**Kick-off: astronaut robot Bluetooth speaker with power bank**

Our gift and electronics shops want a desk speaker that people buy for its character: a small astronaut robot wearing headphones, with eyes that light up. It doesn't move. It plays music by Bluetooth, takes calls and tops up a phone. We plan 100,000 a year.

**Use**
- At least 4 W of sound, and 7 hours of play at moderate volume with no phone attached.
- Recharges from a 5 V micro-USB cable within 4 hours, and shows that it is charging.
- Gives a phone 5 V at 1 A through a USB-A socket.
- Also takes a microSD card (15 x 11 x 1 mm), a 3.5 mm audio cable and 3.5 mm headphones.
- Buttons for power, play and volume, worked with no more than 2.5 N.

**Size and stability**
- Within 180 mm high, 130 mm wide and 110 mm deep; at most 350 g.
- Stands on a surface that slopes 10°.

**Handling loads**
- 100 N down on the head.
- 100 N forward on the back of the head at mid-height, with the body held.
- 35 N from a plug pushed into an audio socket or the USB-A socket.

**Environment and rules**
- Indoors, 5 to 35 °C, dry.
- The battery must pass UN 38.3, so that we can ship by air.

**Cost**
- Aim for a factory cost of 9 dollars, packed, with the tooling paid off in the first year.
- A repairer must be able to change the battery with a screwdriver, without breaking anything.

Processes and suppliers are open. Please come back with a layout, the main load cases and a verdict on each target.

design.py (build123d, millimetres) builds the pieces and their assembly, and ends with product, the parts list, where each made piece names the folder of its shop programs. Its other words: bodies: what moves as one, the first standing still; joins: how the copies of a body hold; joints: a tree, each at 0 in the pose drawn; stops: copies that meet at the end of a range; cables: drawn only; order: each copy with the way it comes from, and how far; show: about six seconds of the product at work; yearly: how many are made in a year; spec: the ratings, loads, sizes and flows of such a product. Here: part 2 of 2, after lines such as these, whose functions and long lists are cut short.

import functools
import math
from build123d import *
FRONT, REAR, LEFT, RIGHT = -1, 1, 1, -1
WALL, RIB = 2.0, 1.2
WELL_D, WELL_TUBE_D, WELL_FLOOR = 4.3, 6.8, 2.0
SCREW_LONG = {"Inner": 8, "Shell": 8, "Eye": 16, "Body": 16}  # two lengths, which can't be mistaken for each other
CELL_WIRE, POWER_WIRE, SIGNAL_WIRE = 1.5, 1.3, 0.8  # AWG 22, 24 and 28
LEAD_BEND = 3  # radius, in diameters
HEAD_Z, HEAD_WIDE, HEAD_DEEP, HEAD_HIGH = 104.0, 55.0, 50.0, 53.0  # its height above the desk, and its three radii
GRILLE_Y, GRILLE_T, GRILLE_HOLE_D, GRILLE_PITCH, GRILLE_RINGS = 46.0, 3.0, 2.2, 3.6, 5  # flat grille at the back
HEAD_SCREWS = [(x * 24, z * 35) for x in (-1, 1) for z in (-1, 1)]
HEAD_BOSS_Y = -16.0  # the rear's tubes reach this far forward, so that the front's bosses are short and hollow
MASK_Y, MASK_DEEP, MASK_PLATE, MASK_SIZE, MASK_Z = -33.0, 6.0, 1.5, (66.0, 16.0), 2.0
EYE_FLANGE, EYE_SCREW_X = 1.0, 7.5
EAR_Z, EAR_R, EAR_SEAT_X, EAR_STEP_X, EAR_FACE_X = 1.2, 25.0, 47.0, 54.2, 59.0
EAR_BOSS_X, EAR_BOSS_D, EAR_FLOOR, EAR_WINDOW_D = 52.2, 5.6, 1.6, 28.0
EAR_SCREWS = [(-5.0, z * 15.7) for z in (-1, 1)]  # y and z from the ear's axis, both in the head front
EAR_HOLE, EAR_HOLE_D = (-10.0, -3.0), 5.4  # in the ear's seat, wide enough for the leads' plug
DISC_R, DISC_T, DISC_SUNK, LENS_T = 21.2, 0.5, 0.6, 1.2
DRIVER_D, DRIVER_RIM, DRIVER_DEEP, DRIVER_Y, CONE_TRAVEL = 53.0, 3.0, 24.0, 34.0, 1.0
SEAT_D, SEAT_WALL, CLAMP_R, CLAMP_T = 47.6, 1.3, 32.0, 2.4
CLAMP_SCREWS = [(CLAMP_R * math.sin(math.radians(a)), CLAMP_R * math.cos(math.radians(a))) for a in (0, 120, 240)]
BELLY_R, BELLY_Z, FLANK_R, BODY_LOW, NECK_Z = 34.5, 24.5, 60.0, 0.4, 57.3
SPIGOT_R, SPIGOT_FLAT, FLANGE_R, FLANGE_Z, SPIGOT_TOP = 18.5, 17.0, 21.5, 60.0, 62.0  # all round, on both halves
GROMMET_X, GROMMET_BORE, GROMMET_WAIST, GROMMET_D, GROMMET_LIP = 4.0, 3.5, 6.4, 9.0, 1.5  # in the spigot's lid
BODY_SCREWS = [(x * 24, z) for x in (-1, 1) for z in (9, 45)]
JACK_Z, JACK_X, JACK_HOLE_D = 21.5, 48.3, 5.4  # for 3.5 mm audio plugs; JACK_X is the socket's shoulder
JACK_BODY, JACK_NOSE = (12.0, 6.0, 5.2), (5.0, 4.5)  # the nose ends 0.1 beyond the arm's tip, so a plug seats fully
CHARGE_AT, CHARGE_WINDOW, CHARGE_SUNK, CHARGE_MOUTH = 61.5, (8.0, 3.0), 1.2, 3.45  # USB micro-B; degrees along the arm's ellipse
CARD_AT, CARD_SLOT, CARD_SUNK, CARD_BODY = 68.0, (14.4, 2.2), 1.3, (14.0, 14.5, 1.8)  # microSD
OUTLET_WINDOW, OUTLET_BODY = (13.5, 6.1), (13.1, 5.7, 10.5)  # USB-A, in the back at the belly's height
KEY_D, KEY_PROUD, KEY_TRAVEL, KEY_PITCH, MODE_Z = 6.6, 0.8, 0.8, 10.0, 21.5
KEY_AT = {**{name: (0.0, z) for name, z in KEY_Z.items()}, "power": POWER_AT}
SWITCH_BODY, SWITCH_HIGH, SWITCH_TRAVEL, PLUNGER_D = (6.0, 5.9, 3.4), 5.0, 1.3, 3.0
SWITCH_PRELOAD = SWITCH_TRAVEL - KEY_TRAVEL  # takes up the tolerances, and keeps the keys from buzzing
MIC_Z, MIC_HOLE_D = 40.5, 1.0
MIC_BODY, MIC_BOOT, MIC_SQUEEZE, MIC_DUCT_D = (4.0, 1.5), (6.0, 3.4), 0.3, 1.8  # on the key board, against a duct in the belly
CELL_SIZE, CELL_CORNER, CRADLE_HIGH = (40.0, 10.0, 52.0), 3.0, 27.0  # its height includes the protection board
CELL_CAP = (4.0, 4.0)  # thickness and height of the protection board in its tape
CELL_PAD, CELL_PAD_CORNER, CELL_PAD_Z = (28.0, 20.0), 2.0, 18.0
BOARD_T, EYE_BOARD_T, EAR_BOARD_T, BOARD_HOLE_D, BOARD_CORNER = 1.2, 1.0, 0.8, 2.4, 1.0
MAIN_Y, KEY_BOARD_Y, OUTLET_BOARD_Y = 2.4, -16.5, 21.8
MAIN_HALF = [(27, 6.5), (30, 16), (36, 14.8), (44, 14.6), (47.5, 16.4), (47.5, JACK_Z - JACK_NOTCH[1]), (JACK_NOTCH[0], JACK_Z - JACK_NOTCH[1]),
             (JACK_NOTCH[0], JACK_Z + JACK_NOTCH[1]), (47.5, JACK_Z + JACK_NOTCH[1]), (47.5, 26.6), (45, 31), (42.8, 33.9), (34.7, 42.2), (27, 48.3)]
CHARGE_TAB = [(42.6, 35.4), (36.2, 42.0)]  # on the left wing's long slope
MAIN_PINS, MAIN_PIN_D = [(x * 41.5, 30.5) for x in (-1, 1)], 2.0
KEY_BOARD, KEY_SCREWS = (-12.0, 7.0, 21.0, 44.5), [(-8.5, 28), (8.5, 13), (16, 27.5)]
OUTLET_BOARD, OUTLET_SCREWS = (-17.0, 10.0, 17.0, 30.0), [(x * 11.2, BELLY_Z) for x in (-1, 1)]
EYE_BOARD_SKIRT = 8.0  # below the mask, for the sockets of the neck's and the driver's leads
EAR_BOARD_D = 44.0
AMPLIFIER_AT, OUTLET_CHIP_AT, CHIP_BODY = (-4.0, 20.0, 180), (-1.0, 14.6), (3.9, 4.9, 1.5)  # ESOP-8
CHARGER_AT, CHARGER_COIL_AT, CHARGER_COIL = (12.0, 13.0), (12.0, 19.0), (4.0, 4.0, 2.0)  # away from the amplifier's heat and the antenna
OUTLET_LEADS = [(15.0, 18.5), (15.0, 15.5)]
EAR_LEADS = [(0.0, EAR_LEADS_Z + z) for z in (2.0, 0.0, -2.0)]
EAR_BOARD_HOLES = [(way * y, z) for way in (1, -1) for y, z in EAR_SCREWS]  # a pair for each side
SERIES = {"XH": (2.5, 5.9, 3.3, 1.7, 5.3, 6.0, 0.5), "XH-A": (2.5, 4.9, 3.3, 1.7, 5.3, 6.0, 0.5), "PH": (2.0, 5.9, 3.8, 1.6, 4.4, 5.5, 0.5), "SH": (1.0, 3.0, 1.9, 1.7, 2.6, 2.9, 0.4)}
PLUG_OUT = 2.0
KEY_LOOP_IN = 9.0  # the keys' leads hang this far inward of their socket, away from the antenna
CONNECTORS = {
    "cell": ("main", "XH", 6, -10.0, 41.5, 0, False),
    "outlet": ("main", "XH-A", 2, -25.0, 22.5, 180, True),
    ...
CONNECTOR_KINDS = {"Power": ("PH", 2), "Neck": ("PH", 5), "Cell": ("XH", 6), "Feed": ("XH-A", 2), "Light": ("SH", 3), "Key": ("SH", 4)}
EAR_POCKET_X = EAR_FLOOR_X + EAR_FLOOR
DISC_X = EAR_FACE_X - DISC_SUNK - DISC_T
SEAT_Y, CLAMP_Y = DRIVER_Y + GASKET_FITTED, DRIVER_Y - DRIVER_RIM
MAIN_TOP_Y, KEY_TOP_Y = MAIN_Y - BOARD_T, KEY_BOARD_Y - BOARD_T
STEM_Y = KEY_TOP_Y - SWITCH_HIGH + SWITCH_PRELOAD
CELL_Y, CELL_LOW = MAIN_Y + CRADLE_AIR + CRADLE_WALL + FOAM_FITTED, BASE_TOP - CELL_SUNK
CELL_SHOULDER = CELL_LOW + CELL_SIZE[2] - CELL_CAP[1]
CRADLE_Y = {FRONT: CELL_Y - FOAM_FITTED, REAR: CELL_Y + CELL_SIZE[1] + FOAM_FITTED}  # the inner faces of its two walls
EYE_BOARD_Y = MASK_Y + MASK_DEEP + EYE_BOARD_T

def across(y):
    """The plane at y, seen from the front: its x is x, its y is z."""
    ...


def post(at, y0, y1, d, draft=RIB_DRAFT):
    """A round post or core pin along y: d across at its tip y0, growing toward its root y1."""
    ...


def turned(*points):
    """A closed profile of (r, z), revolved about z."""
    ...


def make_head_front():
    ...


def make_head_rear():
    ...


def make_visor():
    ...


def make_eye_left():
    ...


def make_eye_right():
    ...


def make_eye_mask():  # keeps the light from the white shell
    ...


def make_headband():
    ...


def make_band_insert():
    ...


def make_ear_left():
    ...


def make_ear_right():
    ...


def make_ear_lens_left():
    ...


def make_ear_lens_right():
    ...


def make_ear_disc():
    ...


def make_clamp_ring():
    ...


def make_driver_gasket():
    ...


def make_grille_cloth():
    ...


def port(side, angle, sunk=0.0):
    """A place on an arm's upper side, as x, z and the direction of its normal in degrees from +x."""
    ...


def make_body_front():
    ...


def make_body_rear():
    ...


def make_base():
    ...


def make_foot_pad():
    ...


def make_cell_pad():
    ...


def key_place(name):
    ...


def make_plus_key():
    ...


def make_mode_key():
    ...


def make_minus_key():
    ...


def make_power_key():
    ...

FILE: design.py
# ---------------------------------------------------------------- bare boards

def make_main_board():
    with BuildPart() as part:
        with BuildSketch() as sketch:
            with BuildLine():
                Polyline(*MAIN_HALF[:-2], *CHARGE_TAB, *MAIN_HALF[-2:], *[(-x, y) for x, y in reversed(MAIN_HALF)], close=True)
            make_face()
            fillet(sketch.vertices(), 0.7 * BOARD_CORNER)
            with Locations(*BODY_SCREWS):
                Circle(BOARD_HOLE_D / 2, mode=Mode.SUBTRACT)
            with Locations(MAIN_PINS[1]):
                Circle(MAIN_PIN_D / 2 + 0.1, mode=Mode.SUBTRACT)
            with Locations(MAIN_PINS[0]):  # a slot takes up the pins' spacing
                SlotCenterToCenter(0.8, MAIN_PIN_D + 0.2, mode=Mode.SUBTRACT)
        extrude(amount=BOARD_T)
    return part.part


def plain_board(box, screws, thickness, corner=BOARD_CORNER):
    x0, y0, x1, y1 = box
    with BuildPart() as part:
        with BuildSketch():
            with Locations(((x0 + x1) / 2, (y0 + y1) / 2)):
                RectangleRounded(x1 - x0, y1 - y0, corner)
            with Locations(*screws):
                Circle(BOARD_HOLE_D / 2, mode=Mode.SUBTRACT)
        extrude(amount=thickness)
    return part.part


def make_key_board():
    return plain_board(KEY_BOARD, KEY_SCREWS, BOARD_T)


def make_outlet_board():
    return plain_board(OUTLET_BOARD, OUTLET_SCREWS, BOARD_T)


EYE_SCREWS = [(s * EYE_SCREW_X, 0) for s in (LEFT, RIGHT)]


def make_eye_board():
    half = [size / 2 for size in MASK_SIZE]
    return plain_board((-half[0], -half[1] - EYE_BOARD_SKIRT, *half), EYE_SCREWS, EYE_BOARD_T, 3.0)


def make_ear_board():
    with BuildPart() as part:
        with BuildSketch():
            Circle(EAR_BOARD_D / 2)
            with Locations(*EAR_BOARD_HOLES):
                Circle(BOARD_HOLE_D / 2, mode=Mode.SUBTRACT)
        extrude(amount=EAR_BOARD_T)
    return part.part


# ---------------------------------------------------------------- bought parts

LOW = (Align.CENTER, Align.CENTER, Align.MIN)
COIL_R, SPIDER_Z, CUP_R, CUP_Z, TAG_AT = 6.8, -12.0, 13.0, -14.0, (4.0, -21.5, -8.5)


def make_driver_frame():
    """Basket, spider, magnet cup and solder tags; the rim's face is z = 0."""
    rim, bore = DRIVER_D / 2, DRIVER_D / 2 - 3
    with BuildPart() as part:
        add(turned((bore, 0), (rim, 0), (rim, -DRIVER_RIM), (bore + 0.5, -DRIVER_RIM), (bore + 0.5, -DRIVER_RIM - 1), (CUP_R + 2, CUP_Z - 0.6), (CUP_R, CUP_Z - 0.6),
                   (CUP_R, 1 - DRIVER_DEEP), (CUP_R - 1, -DRIVER_DEEP), (0, -DRIVER_DEEP), (0, CUP_Z), (COIL_R - 0.6, CUP_Z), (COIL_R - 0.6, -19 - CONE_TRAVEL),
                   (COIL_R + 0.7, -19 - CONE_TRAVEL), (COIL_R + 0.7, CUP_Z), (CUP_R + 1.7, CUP_Z), (bore, -DRIVER_RIM - 0.7)))
        add(turned((COIL_R + 0.1, SPIDER_Z), (16.8, SPIDER_Z), (16.8, SPIDER_Z + 0.4), (COIL_R + 0.1, SPIDER_Z + 0.4)))
        with Locations((0, 0, SPIDER_Z + 1)):
            with PolarLocations(20, 4, 45):
                Cylinder(3, 7, align=LOW, mode=Mode.SUBTRACT)
        with Locations((0, TAG_AT[1] + 0.8, TAG_AT[2])):
            Box(12, 4, 1, align=LOW)
    return part.part


def make_driver_cone():
    """Surround, cone, dust cap and voice coil."""
    edge = DRIVER_D / 2 - 3.1
    with BuildPart() as part:
        with BuildSketch(Plane.YZ):
            with BuildLine():
                ThreePointArc((edge, -2), (edge - 2, -0.3), (edge - 4, -2))
                Line((edge - 4, -2), (8.5, -7.6))
                RadiusArc((8.5, -7.6), (0, -4.8), -14.3)
                Line((0, -4.8), (0, -5.2))
                RadiusArc((0, -5.2), (COIL_R - 0.4, -6.8), 13.9)
                Polyline((COIL_R - 0.4, -6.8), (COIL_R - 0.4, -19), (COIL_R + 0.5, -19), (COIL_R + 0.5, SPIDER_Z - CONE_TRAVEL), (COIL_R, SPIDER_Z - CONE_TRAVEL), (COIL_R, -9), (edge - 3.6, -2.3))
                ThreePointArc((edge - 3.6, -2.3), (edge - 2, -0.7), (edge - 0.4, -2.3))
                Polyline((edge - 0.4, -2.3), (edge, -2.3), (edge, -2))
            make_face()
        revolve(axis=Axis.Z)
    return part.part


def make_cell():
    wide, thick, high = CELL_SIZE
    with BuildPart() as part:
        with BuildSketch():
            RectangleRounded(wide, thick, CELL_CORNER)
        extrude(amount=high - CELL_CAP[1])
        with BuildSketch(Plane.XY.offset(high - CELL_CAP[1])):
            RectangleRounded(wide - 6, CELL_CAP[0], 1)
        extrude(amount=CELL_CAP[1])
    return part.part


PLUNGER_LOW = 1.6


def make_switch_body():
    with BuildPart() as part:
        Box(*SWITCH_BODY, align=LOW)
        Box(SWITCH_BODY[0] + 1.6, 1.8, 0.3, align=LOW)
        r, low, high = PLUNGER_D / 2 + 0.05, PLUNGER_LOW - KEY_TRAVEL, PLUNGER_LOW + 0.6 + SWITCH_PRELOAD
        add(turned((0, low), (r + 0.4, low), (r + 0.4, high), (r, high), (r, SWITCH_BODY[2]), (0, SWITCH_BODY[2])), mode=Mode.SUBTRACT)
    return part.part


def make_switch_plunger():
    """As it sits, pressed in by the preload."""
    r, top = PLUNGER_D / 2, SWITCH_HIGH - SWITCH_PRELOAD
    return turned((0, PLUNGER_LOW), (r + 0.4, PLUNGER_LOW), (r + 0.4, PLUNGER_LOW + 0.6), (r, PLUNGER_LOW + 0.6), (r, top), (0, top))


JACK_TABS = [("S", 1, -2.0), ("R", 1, 1.0), ("T", 1, 4.0), ("S", -1, -1.0), ("D", -1, 3.0)]  # contact, side, y; a plug closes the switch D to the sleeve S


def make_audio_socket():
    """3.5 mm socket that lies in a notch of the board; its mouth looks along -y."""
    long, wide, high = JACK_BODY
    with BuildPart() as part:
        with Locations((0, 0, MAIN_TOP_Y)):
            Box(wide, long, high)
        add(post((0, MAIN_TOP_Y), -long / 2, -long / 2 - JACK_NOSE[1], JACK_NOSE[0], 0))
        add(post((0, MAIN_TOP_Y), -long / 2 - JACK_NOSE[1], long / 2 - 0.3, 3.6, 0), mode=Mode.SUBTRACT)
        with Locations([(side * (wide / 2 + 0.9), y) for _, side, y in JACK_TABS]):
            Box(2.4, 1.2, 0.25, align=LOW)
    return part.part


def make_charge_socket():
    """USB micro-B receptacle; its mouth looks along -y."""
    with BuildPart() as part:
        with BuildSketch(across(-CHARGE_MOUTH)):
            with Locations((0, 1.25)):
                RectangleRounded(7.5, 2.5, 0.6)
        extrude(amount=-5)
        with BuildSketch(across(-CHARGE_MOUTH)):
            with Locations((0, 1.25)):
                RectangleRounded(6.9, 1.85, 0.4)
            with Locations((0, 1.55)):
                Rectangle(5, 0.6, mode=Mode.SUBTRACT)
        extrude(amount=-3.6, mode=Mode.SUBTRACT)
    return part.part


def make_card_socket():
    """Push-push microSD socket; its mouth looks along -y."""
    wide, long, high = CARD_BODY
    with BuildPart() as part:
        Box(wide, long, high, align=LOW)
        with Locations((0, -long / 2, high / 2)):
            Box(11.2, long - 0.6, 1.1, align=(Align.CENTER, Align.MIN, Align.CENTER), mode=Mode.SUBTRACT)
    return part.part


def make_outlet_socket():
    """Upright USB-A receptacle, short pattern."""
    with BuildPart() as part:
        with BuildSketch():
            RectangleRounded(*OUTLET_BODY[:2], 0.5)
        extrude(amount=OUTLET_BODY[2])
        with BuildSketch(Plane.XY.offset(OUTLET_BODY[2])):
            Rectangle(12.5, 5.12)
            with Locations((0, 1)):
                Rectangle(11.1, 1.84, mode=Mode.SUBTRACT)
        extrude(amount=-8.9, mode=Mode.SUBTRACT)
    return part.part


def power_chip():
    """ESOP-8 package; the pad under it gives its heat to the board."""
    with BuildPart() as part:
        Box(*CHIP_BODY, align=LOW)
        with GridLocations(CHIP_BODY[0] + 1, 1.27, 2, 4):
            Box(1.1, 0.4, 0.25, align=LOW)
    return part.part


def make_amplifier():
    return power_chip()


def make_outlet_chip():
    return power_chip()


def make_charger():
    return power_chip()


def make_charger_coil():
    with BuildPart() as part:
        Box(*CHARGER_COIL, align=LOW)
    return part.part


def make_microphone():
    """4 mm electret capsule; it listens along +z."""
    with BuildPart() as part:
        Cylinder(MIC_BODY[0] / 2, MIC_BODY[1], align=LOW)
    return part.part


def make_microphone_boot():
    """Stretched over the capsule; its nose seals against the duct."""
    r, bore, high = MIC_BOOT[0] / 2, MIC_BODY[0] / 2 - 0.1, MIC_BOOT[1]
    return turned((bore, 0), (r, 0), (r, high - 0.5), (r - 0.5, high), (1, high), (1, MIC_BODY[1]), (bore, MIC_BODY[1]))


def make_grommet():
    """Sits on the neck's leads; z = 0 is the top of the spigot's lid."""
    bore, waist, r = GROMMET_BORE / 2, GROMMET_WAIST / 2, GROMMET_D / 2
    with BuildPart() as part:
        add(turned((bore, GROMMET_LIP), (r, GROMMET_LIP), (r, 0), (waist, 0), (waist, -WALL), (r, -WALL), (r, -WALL - GROMMET_LIP), (bore, -WALL - GROMMET_LIP)))
        fillet([edge for k in (0, -1) for edge in part.edges().group_by(Axis.Z)[k]], 0.7)
    return part.part


def plug_form(series, ways, out, tight=0.0):
    """A plug's housing with its key, from the floor of its socket to so far beyond the mouth."""
    pitch, _, ends, back, mouth, high, wall = SERIES[series]
    with BuildPart() as part:
        with BuildSketch(across(back - 1)):
            with Locations((0, wall)):
                Rectangle(pitch * (ways - 1) + ends + tight, high - 3 * wall + tight / 2, align=(Align.CENTER, Align.MIN))
                Rectangle(pitch * 0.6, high - 2.3 * wall, align=(Align.CENTER, Align.MIN))
        extrude(amount=back - 1 + mouth + out)
    return part.part


def make_wire_socket(series, ways):
    """Side-entry socket; its mouth looks along -y."""
    pitch, ends, _, back, mouth, high, _ = SERIES[series]
    with BuildPart() as part:
        with Locations((0, (back - mouth) / 2)):
            Box(pitch * (ways - 1) + ends, back + mouth, high, align=LOW)
        add(plug_form(series, ways, 0), mode=Mode.SUBTRACT)
    return part.part


def make_wire_plug(series, ways):
    return plug_form(series, ways, PLUG_OUT, 0.06)


def make_screw(length):
    """Pan-head tapping screw, 2 mm, cross recess."""
    with BuildPart() as part:
        add(turned((0, -length), (0.2, -length), (1, 1.6 - length), (1, 0), (1.9, 0), (1.9, 0.96), (1.3, 1.66), (0, 1.66)))
        with Locations((0, 0, 0.8)):
            Box(2, 0.45, 1, align=LOW, mode=Mode.SUBTRACT)
            Box(0.45, 2, 1, align=LOW, mode=Mode.SUBTRACT)
    return part.part


# ---------------------------------------------------------------- places

HEAD = Pos(0, 0, HEAD_Z)


def facing(side, y, at=(0, 0)):
    """A place at y whose z looks to the front or the rear, and whose y is up."""
    return Plane((at[0], y, at[1]), x_dir=(-side, 0, 0), z_dir=(0, side, 0)).location


def on_ear(side, x, at=(0, 0)):
    """A place on an ear whose z looks outward, and whose y is up."""
    return HEAD * Plane((side * x, at[0], EAR_Z + at[1]), x_dir=(0, side, 0), z_dir=(side, 0, 0)).location


BOARDS = {
    "main": (facing(FRONT, MAIN_Y), BOARD_T),
    "key": (facing(FRONT, KEY_BOARD_Y), BOARD_T),
    "outlet": (facing(REAR, OUTLET_BOARD_Y), BOARD_T),
    "eye": (HEAD * facing(FRONT, EYE_BOARD_Y, (0, MASK_Z)), EYE_BOARD_T),
}
DRIVER = HEAD * facing(REAR, DRIVER_Y)


def mouth_at(x, y, out):
    """x, y and angle of a part whose mouth looks along out."""
    return x, y, out + 90


PORTS = {
    "aux": mouth_at(RIGHT * (JACK_X - JACK_BODY[0] / 2), JACK_Z, 180),
    "phones": mouth_at(LEFT * (JACK_X - JACK_BODY[0] / 2), JACK_Z, 0),
    "charge": mouth_at(*port(LEFT, CHARGE_AT, CHARGE_SUNK + CHARGE_MOUTH)),
    "card": mouth_at(*port(RIGHT, CARD_AT, CARD_SUNK + CARD_BODY[1] / 2)),
}


def on_board(board, x, y, angle=0.0, under=False):
    place, thickness = BOARDS[board]
    return place * Pos(x, y, 0 if under else thickness) * Rot(0, 0, angle) * Rot(0, 180 * under, 0)


def connector(name):
    board, _, _, *where = CONNECTORS[name]
    return on_board(board, *where)


def connectors(kind):
    return [name for name, row in CONNECTORS.items() if row[1:3] == CONNECTOR_KINDS[kind]]


def plug_end(name, way):
    """Where a plug's lead leaves it; ways count from 0."""
    _, series, ways, *_ = CONNECTORS[name]
    pitch, *_, mouth, high, wall = SERIES[series]
    return (connector(name) * Pos((way - (ways - 1) / 2) * pitch, -mouth - PLUG_OUT, (high - wall) / 2)).position


if __name__ == "__main__":
    disc, ear_board, cell_pad, jack = make_ear_disc(), make_ear_board(), make_cell_pad(), make_audio_socket()
    switch, plunger = make_switch_body(), make_switch_plunger()
    screw = {name: make_screw(length) for name, length in SCREW_LONG.items()}
    socket = {kind: make_wire_socket(*size) for kind, size in CONNECTOR_KINDS.items()}
    plug = {kind: make_wire_plug(*size) for kind, size in CONNECTOR_KINDS.items()}
    assembly = Compound(children=[
        Location() * make_body_rear(),  # Body rear-1
        Location() * make_body_front(),  # Body front-1
        Location() * make_base(),  # Base-1
        Location() * make_foot_pad(),  # Foot pad-1
        Pos(0, CELL_Y + CELL_SIZE[1] / 2, CELL_LOW) * make_cell(),  # Cell-1
        *[facing(-side, CRADLE_Y[side], (0, CELL_PAD_Z)) * cell_pad for side in (REAR, FRONT)],  # Cell pad
        BOARDS["main"][0] * make_main_board(),  # Main board-1
        *[on_board("main", *PORTS[name]) * jack for name in ("aux", "phones")],  # Audio socket
        on_board("main", *PORTS["charge"]) * make_charge_socket(),  # Charge socket-1
        on_board("main", *PORTS["card"]) * make_card_socket(),  # Card socket-1
        on_board("main", *AMPLIFIER_AT) * make_amplifier(),  # Amplifier-1
        on_board("main", *CHARGER_AT) * make_charger(),  # Charger-1
        on_board("main", *CHARGER_COIL_AT) * make_charger_coil(),  # Charger coil-1
        BOARDS["outlet"][0] * make_outlet_board(),  # Outlet board-1
        on_board("outlet", 0, BELLY_Z) * make_outlet_socket(),  # Outlet socket-1
        on_board("outlet", *OUTLET_CHIP_AT) * make_outlet_chip(),  # Outlet chip-1
        BOARDS["key"][0] * make_key_board(),  # Key board-1
        *[on_board("key", *at) * switch for at in KEY_AT.values()],  # Switch body
        *[on_board("key", *at) * plunger for at in KEY_AT.values()],  # Switch plunger
        key_place("plus") * make_plus_key(),  # Plus key-1
        key_place("mode") * make_mode_key(),  # Mode key-1
        key_place("minus") * make_minus_key(),  # Minus key-1
        key_place("power") * make_power_key(),  # Power key-1
        on_board("key", 0, MIC_Z) * make_microphone(),  # Microphone-1
        on_board("key", 0, MIC_Z) * make_microphone_boot(),  # Microphone boot-1
        Pos(GROMMET_X, 0, SPIGOT_TOP) * make_grommet(),  # Grommet-1
        HEAD * make_head_front(),  # Head front-1
        HEAD * make_head_rear(),  # Head rear-1
        HEAD * make_visor(),  # Visor-1
        HEAD * make_eye_left(),  # Eye left-1
        HEAD * make_eye_right(),  # Eye right-1
        HEAD * make_eye_mask(),  # Eye mask-1
        BOARDS["eye"][0] * make_eye_board(),  # Eye board-1
        HEAD * facing(FRONT, GRILLE_Y - GRILLE_T) * make_grille_cloth(),  # Grille cloth-1
        DRIVER * make_driver_gasket(),  # Driver gasket-1
        DRIVER * make_driver_frame(),  # Driver frame-1
        DRIVER * make_driver_cone(),  # Driver cone-1
        HEAD * facing(FRONT, CLAMP_Y) * make_clamp_ring(),  # Clamp ring-1
        HEAD * make_headband(),  # Headband-1
        HEAD * make_band_insert(),  # Band insert-1
        HEAD * make_ear_left(),  # Ear left-1
        HEAD * make_ear_right(),  # Ear right-1
        *[on_ear(s, EAR_BOSS_X) * ear_board for s in (LEFT, RIGHT)],  # Ear board
        HEAD * make_ear_lens_left(),  # Ear lens left-1
        HEAD * make_ear_lens_right(),  # Ear lens right-1
        on_ear(LEFT, DISC_X) * disc,  # Ear disc-1
        on_ear(LEFT, -DISC_X - DISC_T) * disc,  # Ear disc-2
        connector("driver") * socket["Power"],  # Power socket-1
        connector("driver") * plug["Power"],  # Power plug-1
        connector("cell") * socket["Cell"],  # Cell socket-1
        connector("cell") * plug["Cell"],  # Cell plug-1
        connector("outlet") * socket["Feed"],  # Feed socket-1
        connector("outlet") * plug["Feed"],  # Feed plug-1
        *[connector(name) * socket["Neck"] for name in connectors("Neck")],  # Neck socket
        *[connector(name) * plug["Neck"] for name in connectors("Neck")],  # Neck plug
        *[connector(name) * socket["Light"] for name in connectors("Light")],  # Light socket
        *[connector(name) * plug["Light"] for name in connectors("Light")],  # Light plug
        *[connector(name) * socket["Key"] for name in connectors("Key")],  # Key socket
        *[connector(name) * plug["Key"] for name in connectors("Key")],  # Key plug
        *[facing(REAR, MAIN_Y + WELL_FLOOR, at) * screw["Body"] for at in BODY_SCREWS],  # Body screw
        *[HEAD * facing(REAR, HEAD_BOSS_Y + WELL_FLOOR, at) * screw["Shell"] for at in HEAD_SCREWS],  # Shell screw
        *[on_board("key", *at, under=True) * screw["Inner"] for at in KEY_SCREWS],  # Inner screw
        *[on_board("outlet", *at, under=True) * screw["Inner"] for at in OUTLET_SCREWS],  # Inner screw
        *[HEAD * facing(FRONT, CLAMP_Y - CLAMP_T, at) * screw["Inner"] for at in CLAMP_SCREWS],  # Inner screw
        *[on_ear(s, EAR_POCKET_X, at) * screw["Inner"] for s in (LEFT, RIGHT) for at in EAR_SCREWS],  # Inner screw
        *[on_board("eye", *at, under=True) * screw["Eye"] for at in EYE_SCREWS],  # Eye screw
    ])


# ---------------------------------------------------------------- product

def made(name, material, finish):
    return {name: {"folder": name.lower().replace(" ", "_"), "material": material, "finish": finish}}


def bought(name, what, material, finish, grams):
    return {name: {"bought": what, "material": material, "finish": finish, "grams": grams}}


def copies(name, *numbers):
    return [f"{name}-{n}" for n in numbers]


def wired(name):
    """The socket's and the plug's copy of a connector."""
    kind = next(kind for kind in CONNECTOR_KINDS if name in connectors(kind))
    n = connectors(kind).index(name) + 1
    return f"{kind} socket-{n}", f"{kind} plug-{n}"


def sockets_on(board, under):
    return [wired(name)[0] for name, row in CONNECTORS.items() if (row[0], row[-1]) == (board, under)]


def put(names, way=None, travel=20):
    names = [names] if isinstance(names, str) else list(names)
    return {"put": names, "from": list(way), "travel": travel} if way else {"put": names}


def plug_in(name):
    return put(wired(name)[1], [round(v) for v in -Plane(connector(name)).y_dir], SERIES[CONNECTORS[name][1]][4] + 1.2)


def lead(d, colour, *corners):
    """A lead along straight runs between corners, each rounded to the least radius that the wire bears."""
    points, radius = [Vector(at) for at in corners], LEAD_BEND * d
    ways = [(b - a).normalized() for a, b in zip(points, points[1:])]
    stations = [(points[0], ways[0])]
    for corner, a, b in zip(points[1:], ways, ways[1:]):
        half = math.radians(a.get_angle(b)) / 2
        reach, crown = radius * math.tan(half), radius / math.cos(half) - radius
        stations += [(corner - a * reach, a), (corner + (b - a).normalized() * crown, (a + b).normalized()), (corner + b * reach, b)]
    stations.append((points[-1], ways[-1]))
    return {"d": d, "finish": f"{colour} plastic", "through": [["shell", [round(v, 2) for v in at], [round(v, 2) for v in way]] for at, way in stations]}


UP, DOWN, AHEAD, BEHIND = (0, 0, 1), (0, 0, -1), (0, -1, 0), (0, 1, 0)
WHITE, BLUE = "#ececec paint", "#1428f5 plastic"
KEYS = {name: f"{name.capitalize()} key-1" for name in KEY_AT}
MAIN_PARTS = ["Audio socket-1", "Audio socket-2", "Charge socket-1", "Card socket-1", "Amplifier-1", "Charger-1", "Charger coil-1"]
OUTLET_PARTS = ["Outlet chip-1", "Outlet socket-1"]
DRIVER_NAME = "full-range loudspeaker driver 53 mm, 4 ohm, 5 W, internal magnet"
SWITCH_NAME = "tact switch with rubber dome, Alps SKPM, 5.9 x 6 x 5, travel 1.3, 1.6 N, 16 V 50 mA"
CELL_LEAD_Z = CELL_SHOULDER + CELL_CAP[1] / 2
CELL_LEAD_Y = CELL_Y + (CELL_SIZE[1] - CELL_CAP[0]) / 2
CELL_WAYS = 2 * [(CELL_WIRE, "red")] + 2 * [(SIGNAL_WIRE, "white")] + 2 * [(CELL_WIRE, "black")]
# The neck's leads, lights first and then the driver's: size, colour, and x and y in the grommet
NECK_WAYS = [(SIGNAL_WIRE, "red", 1.2, 0.0), (SIGNAL_WIRE, "blue", 0.7, -0.9), (SIGNAL_WIRE, "yellow", 0.6, 0.9), (POWER_WIRE, "red", -0.4, -0.7), (POWER_WIRE, "black", -0.7, 0.7)]


def cell_lead(k):
    """Over the main board's edge, down in front of it, and up into the plug: a loop to hold the plug by."""
    x, y, z = plug_end("cell", k)
    out, low = y - 9.2, z - 9
    return lead(*CELL_WAYS[k], (x, y, z), (x, y, low), (x, out, low), (x, out, CELL_LEAD_Z), (x, CELL_LEAD_Y, CELL_LEAD_Z))


def neck_lead(k):
    """From the main board through the grommet, and with slack to the eye board."""
    d, colour, dx, dy = NECK_WAYS[k]
    start, end, x = plug_end("neck", k), plug_end("eye board", k), GROMMET_X + dx
    level = SPIGOT_TOP + 8 + dy
    return lead(d, colour, start, start + (0, 0, 2.5), (x, dy, SPIGOT_TOP - 6), (x, dy, level), (end.X, end.Y, level), end)


def driver_lead(k, colour):
    """Soldered to the driver's tags; its loop lets the head rear lie beside the head while the plug goes in."""
    x, y, z = plug_end("driver", k)
    tag = Vector((1 - 2 * k) * TAG_AT[0], DRIVER_Y + TAG_AT[2], HEAD_Z + TAG_AT[1])
    return lead(POWER_WIRE, colour, (x, y, z), (x, y, z - 10), (x, -10, z - 10), (x, -10, 118), (x, 2, 118), (tag.X, 2, tag.Z), tag)


def key_lead(k, colour):
    """Its loop hangs between the boards, so that both plugs go in with the body open."""
    start, end = plug_end("keys", k), plug_end("key board", k)
    x, top, bend, low = start.X - KEY_LOOP_IN, start.Z + 3, start.Z - 3 + k / 2, 14.0 + k
    loop = [(start.X, start.Y, top), (start.X, -5.5, top), (start.X, -5.5, bend), (x, -5.5, bend - KEY_LOOP_IN), (x, -5.5, low),
            (end.X, -9.5, low), (end.X, -9.5, end.Z + 3), (end.X, end.Y, end.Z + 3)]
    return lead(SIGNAL_WIRE, colour, start, *loop, end)


def outlet_lead(k, colour):
    """Soldered to the outlet board; its loop in the arm lets the plug go in before the main board is laid."""
    start, end = plug_end("outlet", k), on_board("outlet", *OUTLET_LEADS[k], under=True).position
    x, y, z = start
    out, top, low = -35.5 - 1.6 * k, z + 7 + 1.6 * k, 27.6 - 1.9 * k
    return lead(CELL_WIRE, colour, start, (x, y, top), (out, y, top), (out, y, low), (-28, 10.5, low), (-22, 15.5 + 0.6 * (1 - k), end.Z), end)


def ear_lead(side, name, k):
    """Soldered to the ear board; its plug passes through the hole in the ear's seat."""
    start, pad = plug_end(name, k), on_ear(side, EAR_BOSS_X, EAR_LEADS[k]).position
    y, z = EAR_HOLE[0], HEAD_Z + EAR_Z + EAR_HOLE[1] + 1 - k
    inner, gap = side * (35 + k), side * (EAR_SEAT_X + EAR_BOSS_X) / 2
    return lead(*NECK_WAYS[k][:2], start, (inner, start.Y, start.Z), (inner, y, z), (gap, y, z), (gap, pad.Y, pad.Z), pad)


product = {
    "name": "Astronaut robot Bluetooth speaker with power bank",
    "yearly": 100000,
    "pieces": {
        **{k: v for name in ("Head front", "Head rear", "Body front", "Body rear", "Headband", "Ear left", "Ear right") for k, v in made(name, "ABS", WHITE).items()},
        **{k: v for name in ("Plus key", "Mode key", "Minus key", "Power key", "Base") for k, v in made(name, "ABS", "#ececec plastic").items()},
        **{k: v for name in ("Band insert", "Eye mask", "Clamp ring") for k, v in made(name, "ABS", "black plastic").items()},
        **{k: v for name in ("Eye left", "Eye right", "Ear lens left", "Ear lens right") for k, v in made(name, "PC", BLUE).items()},
        **{k: v for name in ("Main board", "Key board", "Outlet board", "Eye board", "Ear board") for k, v in made(name, "FR4", "green plastic").items()},
        **made("Visor", "PC", "#141416 plastic"),
        **made("Ear disc", "aluminium 5052-H32", "#a2a2a2 anodised"),
        **made("Driver gasket", "foam", "black foam"),
        **made("Cell pad", "foam", "black foam"),
        **made("Grille cloth", "fabric", "black fabric"),
        **made("Foot pad", "rubber", "grey rubber"),
        **bought("Driver frame", DRIVER_NAME, "steel", "zinc steel", 56),
        **bought("Driver cone", DRIVER_NAME, "card", "black plastic", 2),

        **bought("Cell", "lithium polymer pouch cell 104050, 3.7 V 2200 mAh, 2 C steady and 3 C in pulses, with 8 A protection board and 10k thermistor B3435", "aluminium", "aluminium", 42),
        **bought("Switch body", SWITCH_NAME, "PA6", "black plastic", 0.15),
        **bought("Switch plunger", SWITCH_NAME, "PA6", "black plastic", 0.02),
        **bought("Audio socket", "3.5 mm stereo audio socket with plug switch, mid-mount, long nose", "PA6", "black plastic", 0.5),
        **bought("Charge socket", "USB micro-B receptacle, 5 V 1.8 A", "steel", "stainless steel", 0.3),
        **bought("Card socket", "microSD card socket, push-push", "steel", "stainless steel", 0.5),
        **bought("Amplifier", "class D amplifier chip with boost HT8691, ESOP-8, 3.7 V, 5 W into 4 ohm", "PA6", "black plastic", 0.08),
        **bought("Charger", "switching charger chip for one lithium cell, ESOP-8, 5 V in, set to 0.8 A, with thermistor input and charge signal", "PA6", "black plastic", 0.08),
        **bought("Charger coil", "shielded coil for the switching charger, 4 x 4 x 2, 2 A", "steel", "black plastic", 0.15),
        **bought("Outlet chip", "power-bank chip IP5305, ESOP-8, 3.0 to 4.2 V in, 5 V 1 A out, with current limit and load detection", "PA6", "black plastic", 0.08),
        **bought("Outlet socket", "USB-A receptacle, upright, short, 5 V 1.5 A", "steel", "stainless steel", 1.4),
        **bought("Microphone", "electret microphone capsule 4 x 1.5 with pins, 2 V 0.5 mA", "brass", "brass", 0.1),
        **bought("Microphone boot", "rubber boot for a 4 mm microphone capsule", "rubber", "black rubber", 0.1),
        **bought("Grommet", "rubber grommet, bore 3.5, for a hole of 6.2 in a wall of 2", "rubber", "black rubber", 0.25),
        **bought("Power socket", "JST PH header S2B-PH-SM4, 2 A", "PA6", "ivory plastic", 0.3),
        **bought("Power plug", "JST PH plug PHR-2, 2 A", "PA6", "white plastic", 0.1),
        **bought("Neck socket", "JST PH header S5B-PH-SM4, 2 A", "PA6", "ivory plastic", 0.5),
        **bought("Neck plug", "JST PH plug PHR-5, 2 A", "PA6", "white plastic", 0.2),
        **bought("Cell socket", "JST XH header S6B-XH-SM4, 3 A a contact, two for each pole", "PA6", "ivory plastic", 0.8),
        **bought("Cell plug", "JST XH plug XHP-6, 3 A a contact, two for each pole", "PA6", "white plastic", 0.3),
        **bought("Feed socket", "JST XH header S2B-XH-A, 3 A", "PA6", "ivory plastic", 0.3),
        **bought("Feed plug", "JST XH plug XHP-2, 3 A", "PA6", "white plastic", 0.1),
        **bought("Light socket", "JST SH header SM03B, 1 A", "PA6", "ivory plastic", 0.06),
        **bought("Light plug", "JST SH plug SHR-03V, 1 A", "PA6", "white plastic", 0.03),
        **bought("Key socket", "JST SH header SM04B, 1 A", "PA6", "ivory plastic", 0.07),
        **bought("Key plug", "JST SH plug SHR-04V, 1 A", "PA6", "white plastic", 0.04),
        **{f"{name} screw": {"bought": f"TAPPING 2x{length}"} for name, length in SCREW_LONG.items()},
    },
    "bodies": {
        "shell": ["Body rear-1"],
        **{f"{name} key": [KEYS[name], f"Switch plunger-{n}"] for n, name in enumerate(KEY_AT, 1)},
        "cone": ["Driver cone-1"],
    },
    "joins": [
        # Elastic sealant fills the play round the eyes from inside, which closes the driver's box
        *[[name, "Head front-1", "glue"] for name in ("Eye left-1", "Eye right-1")],
        # Transfer tape, against buzzing: the visor lies in its bed, the band on two lugs, and band and insert end under the ears
        ["Visor-1", "Head front-1", "glue"],
        ["Headband-1", "Head front-1", "glue"],
        ["Band insert-1", "Headband-1", "glue"],
        # Peelable adhesive: the lenses lift off for the ears' screws
        ["Ear lens left-1", "Ear left-1", "glue"],
        ["Ear lens right-1", "Ear right-1", "glue"],
        ["Ear disc-1", "Ear lens left-1", "glue"],
        ["Ear disc-2", "Ear lens right-1", "glue"],
        ["Grille cloth-1", "Head rear-1", "glue"],
        ["Driver gasket-1", "Driver frame-1", "glue"],
        ["Driver gasket-1", "Head rear-1", "glue"],
        ["Foot pad-1", "Base-1", "glue"],
        *[[name, "Cell-1", "glue"] for name in copies("Cell pad", 1, 2)],
        ["Microphone-1", "Key board-1", "solder"],
        ["Microphone boot-1", "Microphone-1", "press"],
        *[[name, "Outlet board-1", "solder"] for name in OUTLET_PARTS],
        *[[name, "Main board-1", "solder"] for name in MAIN_PARTS],
        *[[name, "Key board-1", "solder"] for name in copies("Switch body", 1, 2, 3, 4)],
        *[[wired(name)[0], f"{row[0].capitalize()} board-1", "solder"] for name, row in CONNECTORS.items()],
        *[[wired(name)[1], wired(name)[0], "press"] for name in CONNECTORS],
    ],
    "joints": [
        # each switch's rubber dome holds its key against the collar
        *[{"name": f"{name} key", "type": "slide", "on": "shell", "moves": f"{name} key", "at": [x, STEM_Y, z], "axis": list(BEHIND), "range": [0, KEY_TRAVEL]} for name, (x, z) in KEY_AT.items()],
        {"name": "cone", "type": "slide", "on": "shell", "moves": "cone", "at": [0, DRIVER_Y + SPIDER_Z, HEAD_Z], "axis": list(BEHIND), "range": [-CONE_TRAVEL, CONE_TRAVEL]},
    ],
    "stops": [
        *[{"joint": f"{name} key", "at": 0, "between": [KEYS[name], "Body front-1"]} for name in KEY_AT],
        *[{"joint": f"{name} key", "at": KEY_TRAVEL, "between": [f"Switch plunger-{n}", f"Switch body-{n}"]} for n, name in enumerate(KEY_AT, 1)],
    ],
    # Rails: VUSB, 5 V 0.75 A at most, from the charge socket to the switching charger. VBAT, 3.0 to 4.2 V, from the protected cell: 0.3 A at
    # moderate volume; with a steady 5 W tone, the lights and 1 A on the outlet 3.3 A at 3.7 V and 4.0 A at 3.0 V, and 6.4 A
    # on that tone's crests. Two contacts and two leads for each pole bear 6 A for good, behind a slow 5 A fuse; the cell's protection opens at 8 A.
    # 6.5 V 0.9 A from the amplifier's boost. 3.3 V from the audio chip. VLED, 0.15 A, behind a resettable fuse of 0.35 A.
    # 5 V 1 A from the outlet board's power-bank chip, which takes 1.9 A at most, limits its current, sleeps without a load and stops at 3.0 V.
    # Driver: bridge amplifier, two of the neck's leads to the eye board, and the driver's own plug there; the headphone socket's switch mutes it.
    # Eyes and ears: one transistor for the blue lights, one for the red, three of the neck's leads, and on to each ear.
    # Keys and microphone: four leads to the key board. Thermistor: the cell's two white leads, to the charger.
    # A long press of the power key puts the audio chip to sleep, and with it amplifier and lights.
    # The grommet's bore and the holes in the ears' seats are closed with a dab of sealant that isn't drawn
    "cables": [
        *[cell_lead(k) for k in range(len(CELL_WAYS))],
        *[neck_lead(k) for k in range(len(NECK_WAYS))],
        *[lead_for(k, colour) for lead_for in (driver_lead, outlet_lead) for k, colour in enumerate(("red", "black"))],
        *[ear_lead(side, name, k) for side, name in ((LEFT, "left ear"), (RIGHT, "right ear")) for k in range(3)],
        *[key_lead(k, colour) for k, colour in enumerate(("black", "green", "white", "yellow"))],
    ],
    # All soldering is done on the bench; in the shells, leads are only plugged. The neck's leads come with their grommet on.
    # The head's screws draw its halves into the neck's groove, without glue. For service the head comes off, and then
    # the body front, which lays the cell's plug open; main board and cradle lift out.
    "order": [
        {"group": "outlet", "steps": [put("Outlet board-1"), put(OUTLET_PARTS, BEHIND)]},
        {"group": "cell", "steps": [put("Cell-1"), put("Cell pad-1", BEHIND), put("Cell pad-2", AHEAD)]},
        {"group": "cradle", "steps": [put("Base-1"), put("Foot pad-1", DOWN), put("@cell", UP, 35)]},
        {"group": "main", "steps": [put("Main board-1"), put(MAIN_PARTS + sockets_on("main", False), AHEAD), put(sockets_on("main", True), BEHIND), plug_in("outlet")]},
        {"group": "switches", "steps": [
            put("Key board-1"), *[put([f"Switch body-{n}", f"Switch plunger-{n}"], AHEAD) for n in (1, 2, 3, 4)],
            put("Microphone-1", AHEAD), put("Microphone boot-1", AHEAD), put(sockets_on("key", True), BEHIND), plug_in("key board")]},
        {"group": "belly", "steps": [put("Body front-1"), put(KEYS.values(), BEHIND, 45), put("@switches", BEHIND, 40), put(copies("Inner screw", 1, 2, 3), BEHIND, 30)]},
        {"group": "eye lights", "steps": [put("Eye board-1"), put(sockets_on("eye", True), BEHIND)]},
        {"group": "face", "steps": [
            put("Head front-1"), put("Eye mask-1", BEHIND, 45), put(["Eye left-1", "Eye right-1"], BEHIND, 60), put("Visor-1", AHEAD, 40),
            put("@eye lights", BEHIND, 40), put(copies("Eye screw", 1, 2), BEHIND, 45), put("Headband-1", UP, 40), put("Band insert-1", UP, 40),
            *[step for n, (side, name) in enumerate(((LEFT, "left"), (RIGHT, "right")), 1)
              for step in [put(names, (side, 0, 0)) for names in (f"Ear board-{n}", f"Ear {name}-1", copies("Inner screw", 7 + 2 * n, 8 + 2 * n), f"Ear lens {name}-1", f"Ear disc-{n}")]],
            plug_in("left ear"), plug_in("right ear")]},
        {"group": "driver", "steps": [put(["Driver frame-1", "Driver cone-1"]), put("Driver gasket-1", BEHIND)]},
        {"group": "sound", "steps": [put("Head rear-1"), put("Grille cloth-1", AHEAD, 55), put("@driver", AHEAD, 45), put("Clamp ring-1", AHEAD, 45), put(copies("Inner screw", 6, 7, 8), AHEAD, 45)]},
        put("Body rear-1"),
        put("@outlet", AHEAD, 45),
        put(copies("Inner screw", 4, 5), AHEAD, 35),
        put("@cradle", AHEAD, 40),
        put("@main", AHEAD, 40),
        plug_in("neck"),
        put("Grommet-1", AHEAD),
        plug_in("keys"),
        plug_in("cell"),
        put("@belly", AHEAD, 40),
        put(copies("Body screw", 1, 2, 3, 4), BEHIND, 40),
        put("@face", AHEAD, 60),
        plug_in("eye board"),
        plug_in("driver"),
        put("@sound", BEHIND, 45),
        put(copies("Shell screw", 1, 2, 3, 4), BEHIND, 65),
    ],
    "show": [
        {"move": {"power key": KEY_TRAVEL}, "seconds": 0.5},
        {"light": True, "seconds": 0.8},
        *[{"move": move, "seconds": 0.35} for move in ({"power key": 0}, {"mode key": KEY_TRAVEL}, {"mode key": 0}, {"plus key": KEY_TRAVEL}, {"plus key": 0})],
        *[{"move": {"cone": way * CONE_TRAVEL}, "seconds": 0.25} for way in (1, -1) * 4],
        *[{"move": move, "seconds": 0.35} for move in ({"minus key": KEY_TRAVEL, "cone": 0.5}, {"minus key": 0, "cone": -0.5}, {"cone": 0})],
    ],
    "spec": {"size": [118, 96, 160], "grams": 310, "volts": 5, "run_hours": 7,  # at moderate volume, with nothing on the outlet
             "loads": [{"on": "Head front-1", "newtons": 100, "way": list(DOWN)},
                       {"on": "Head rear-1", "newtons": 100, "way": list(AHEAD)},
                       {"on": "Audio socket-2", "newtons": 35, "way": [-1, 0, 0]},
                       {"on": "Outlet socket-1", "newtons": 35, "way": list(AHEAD)}]},
}
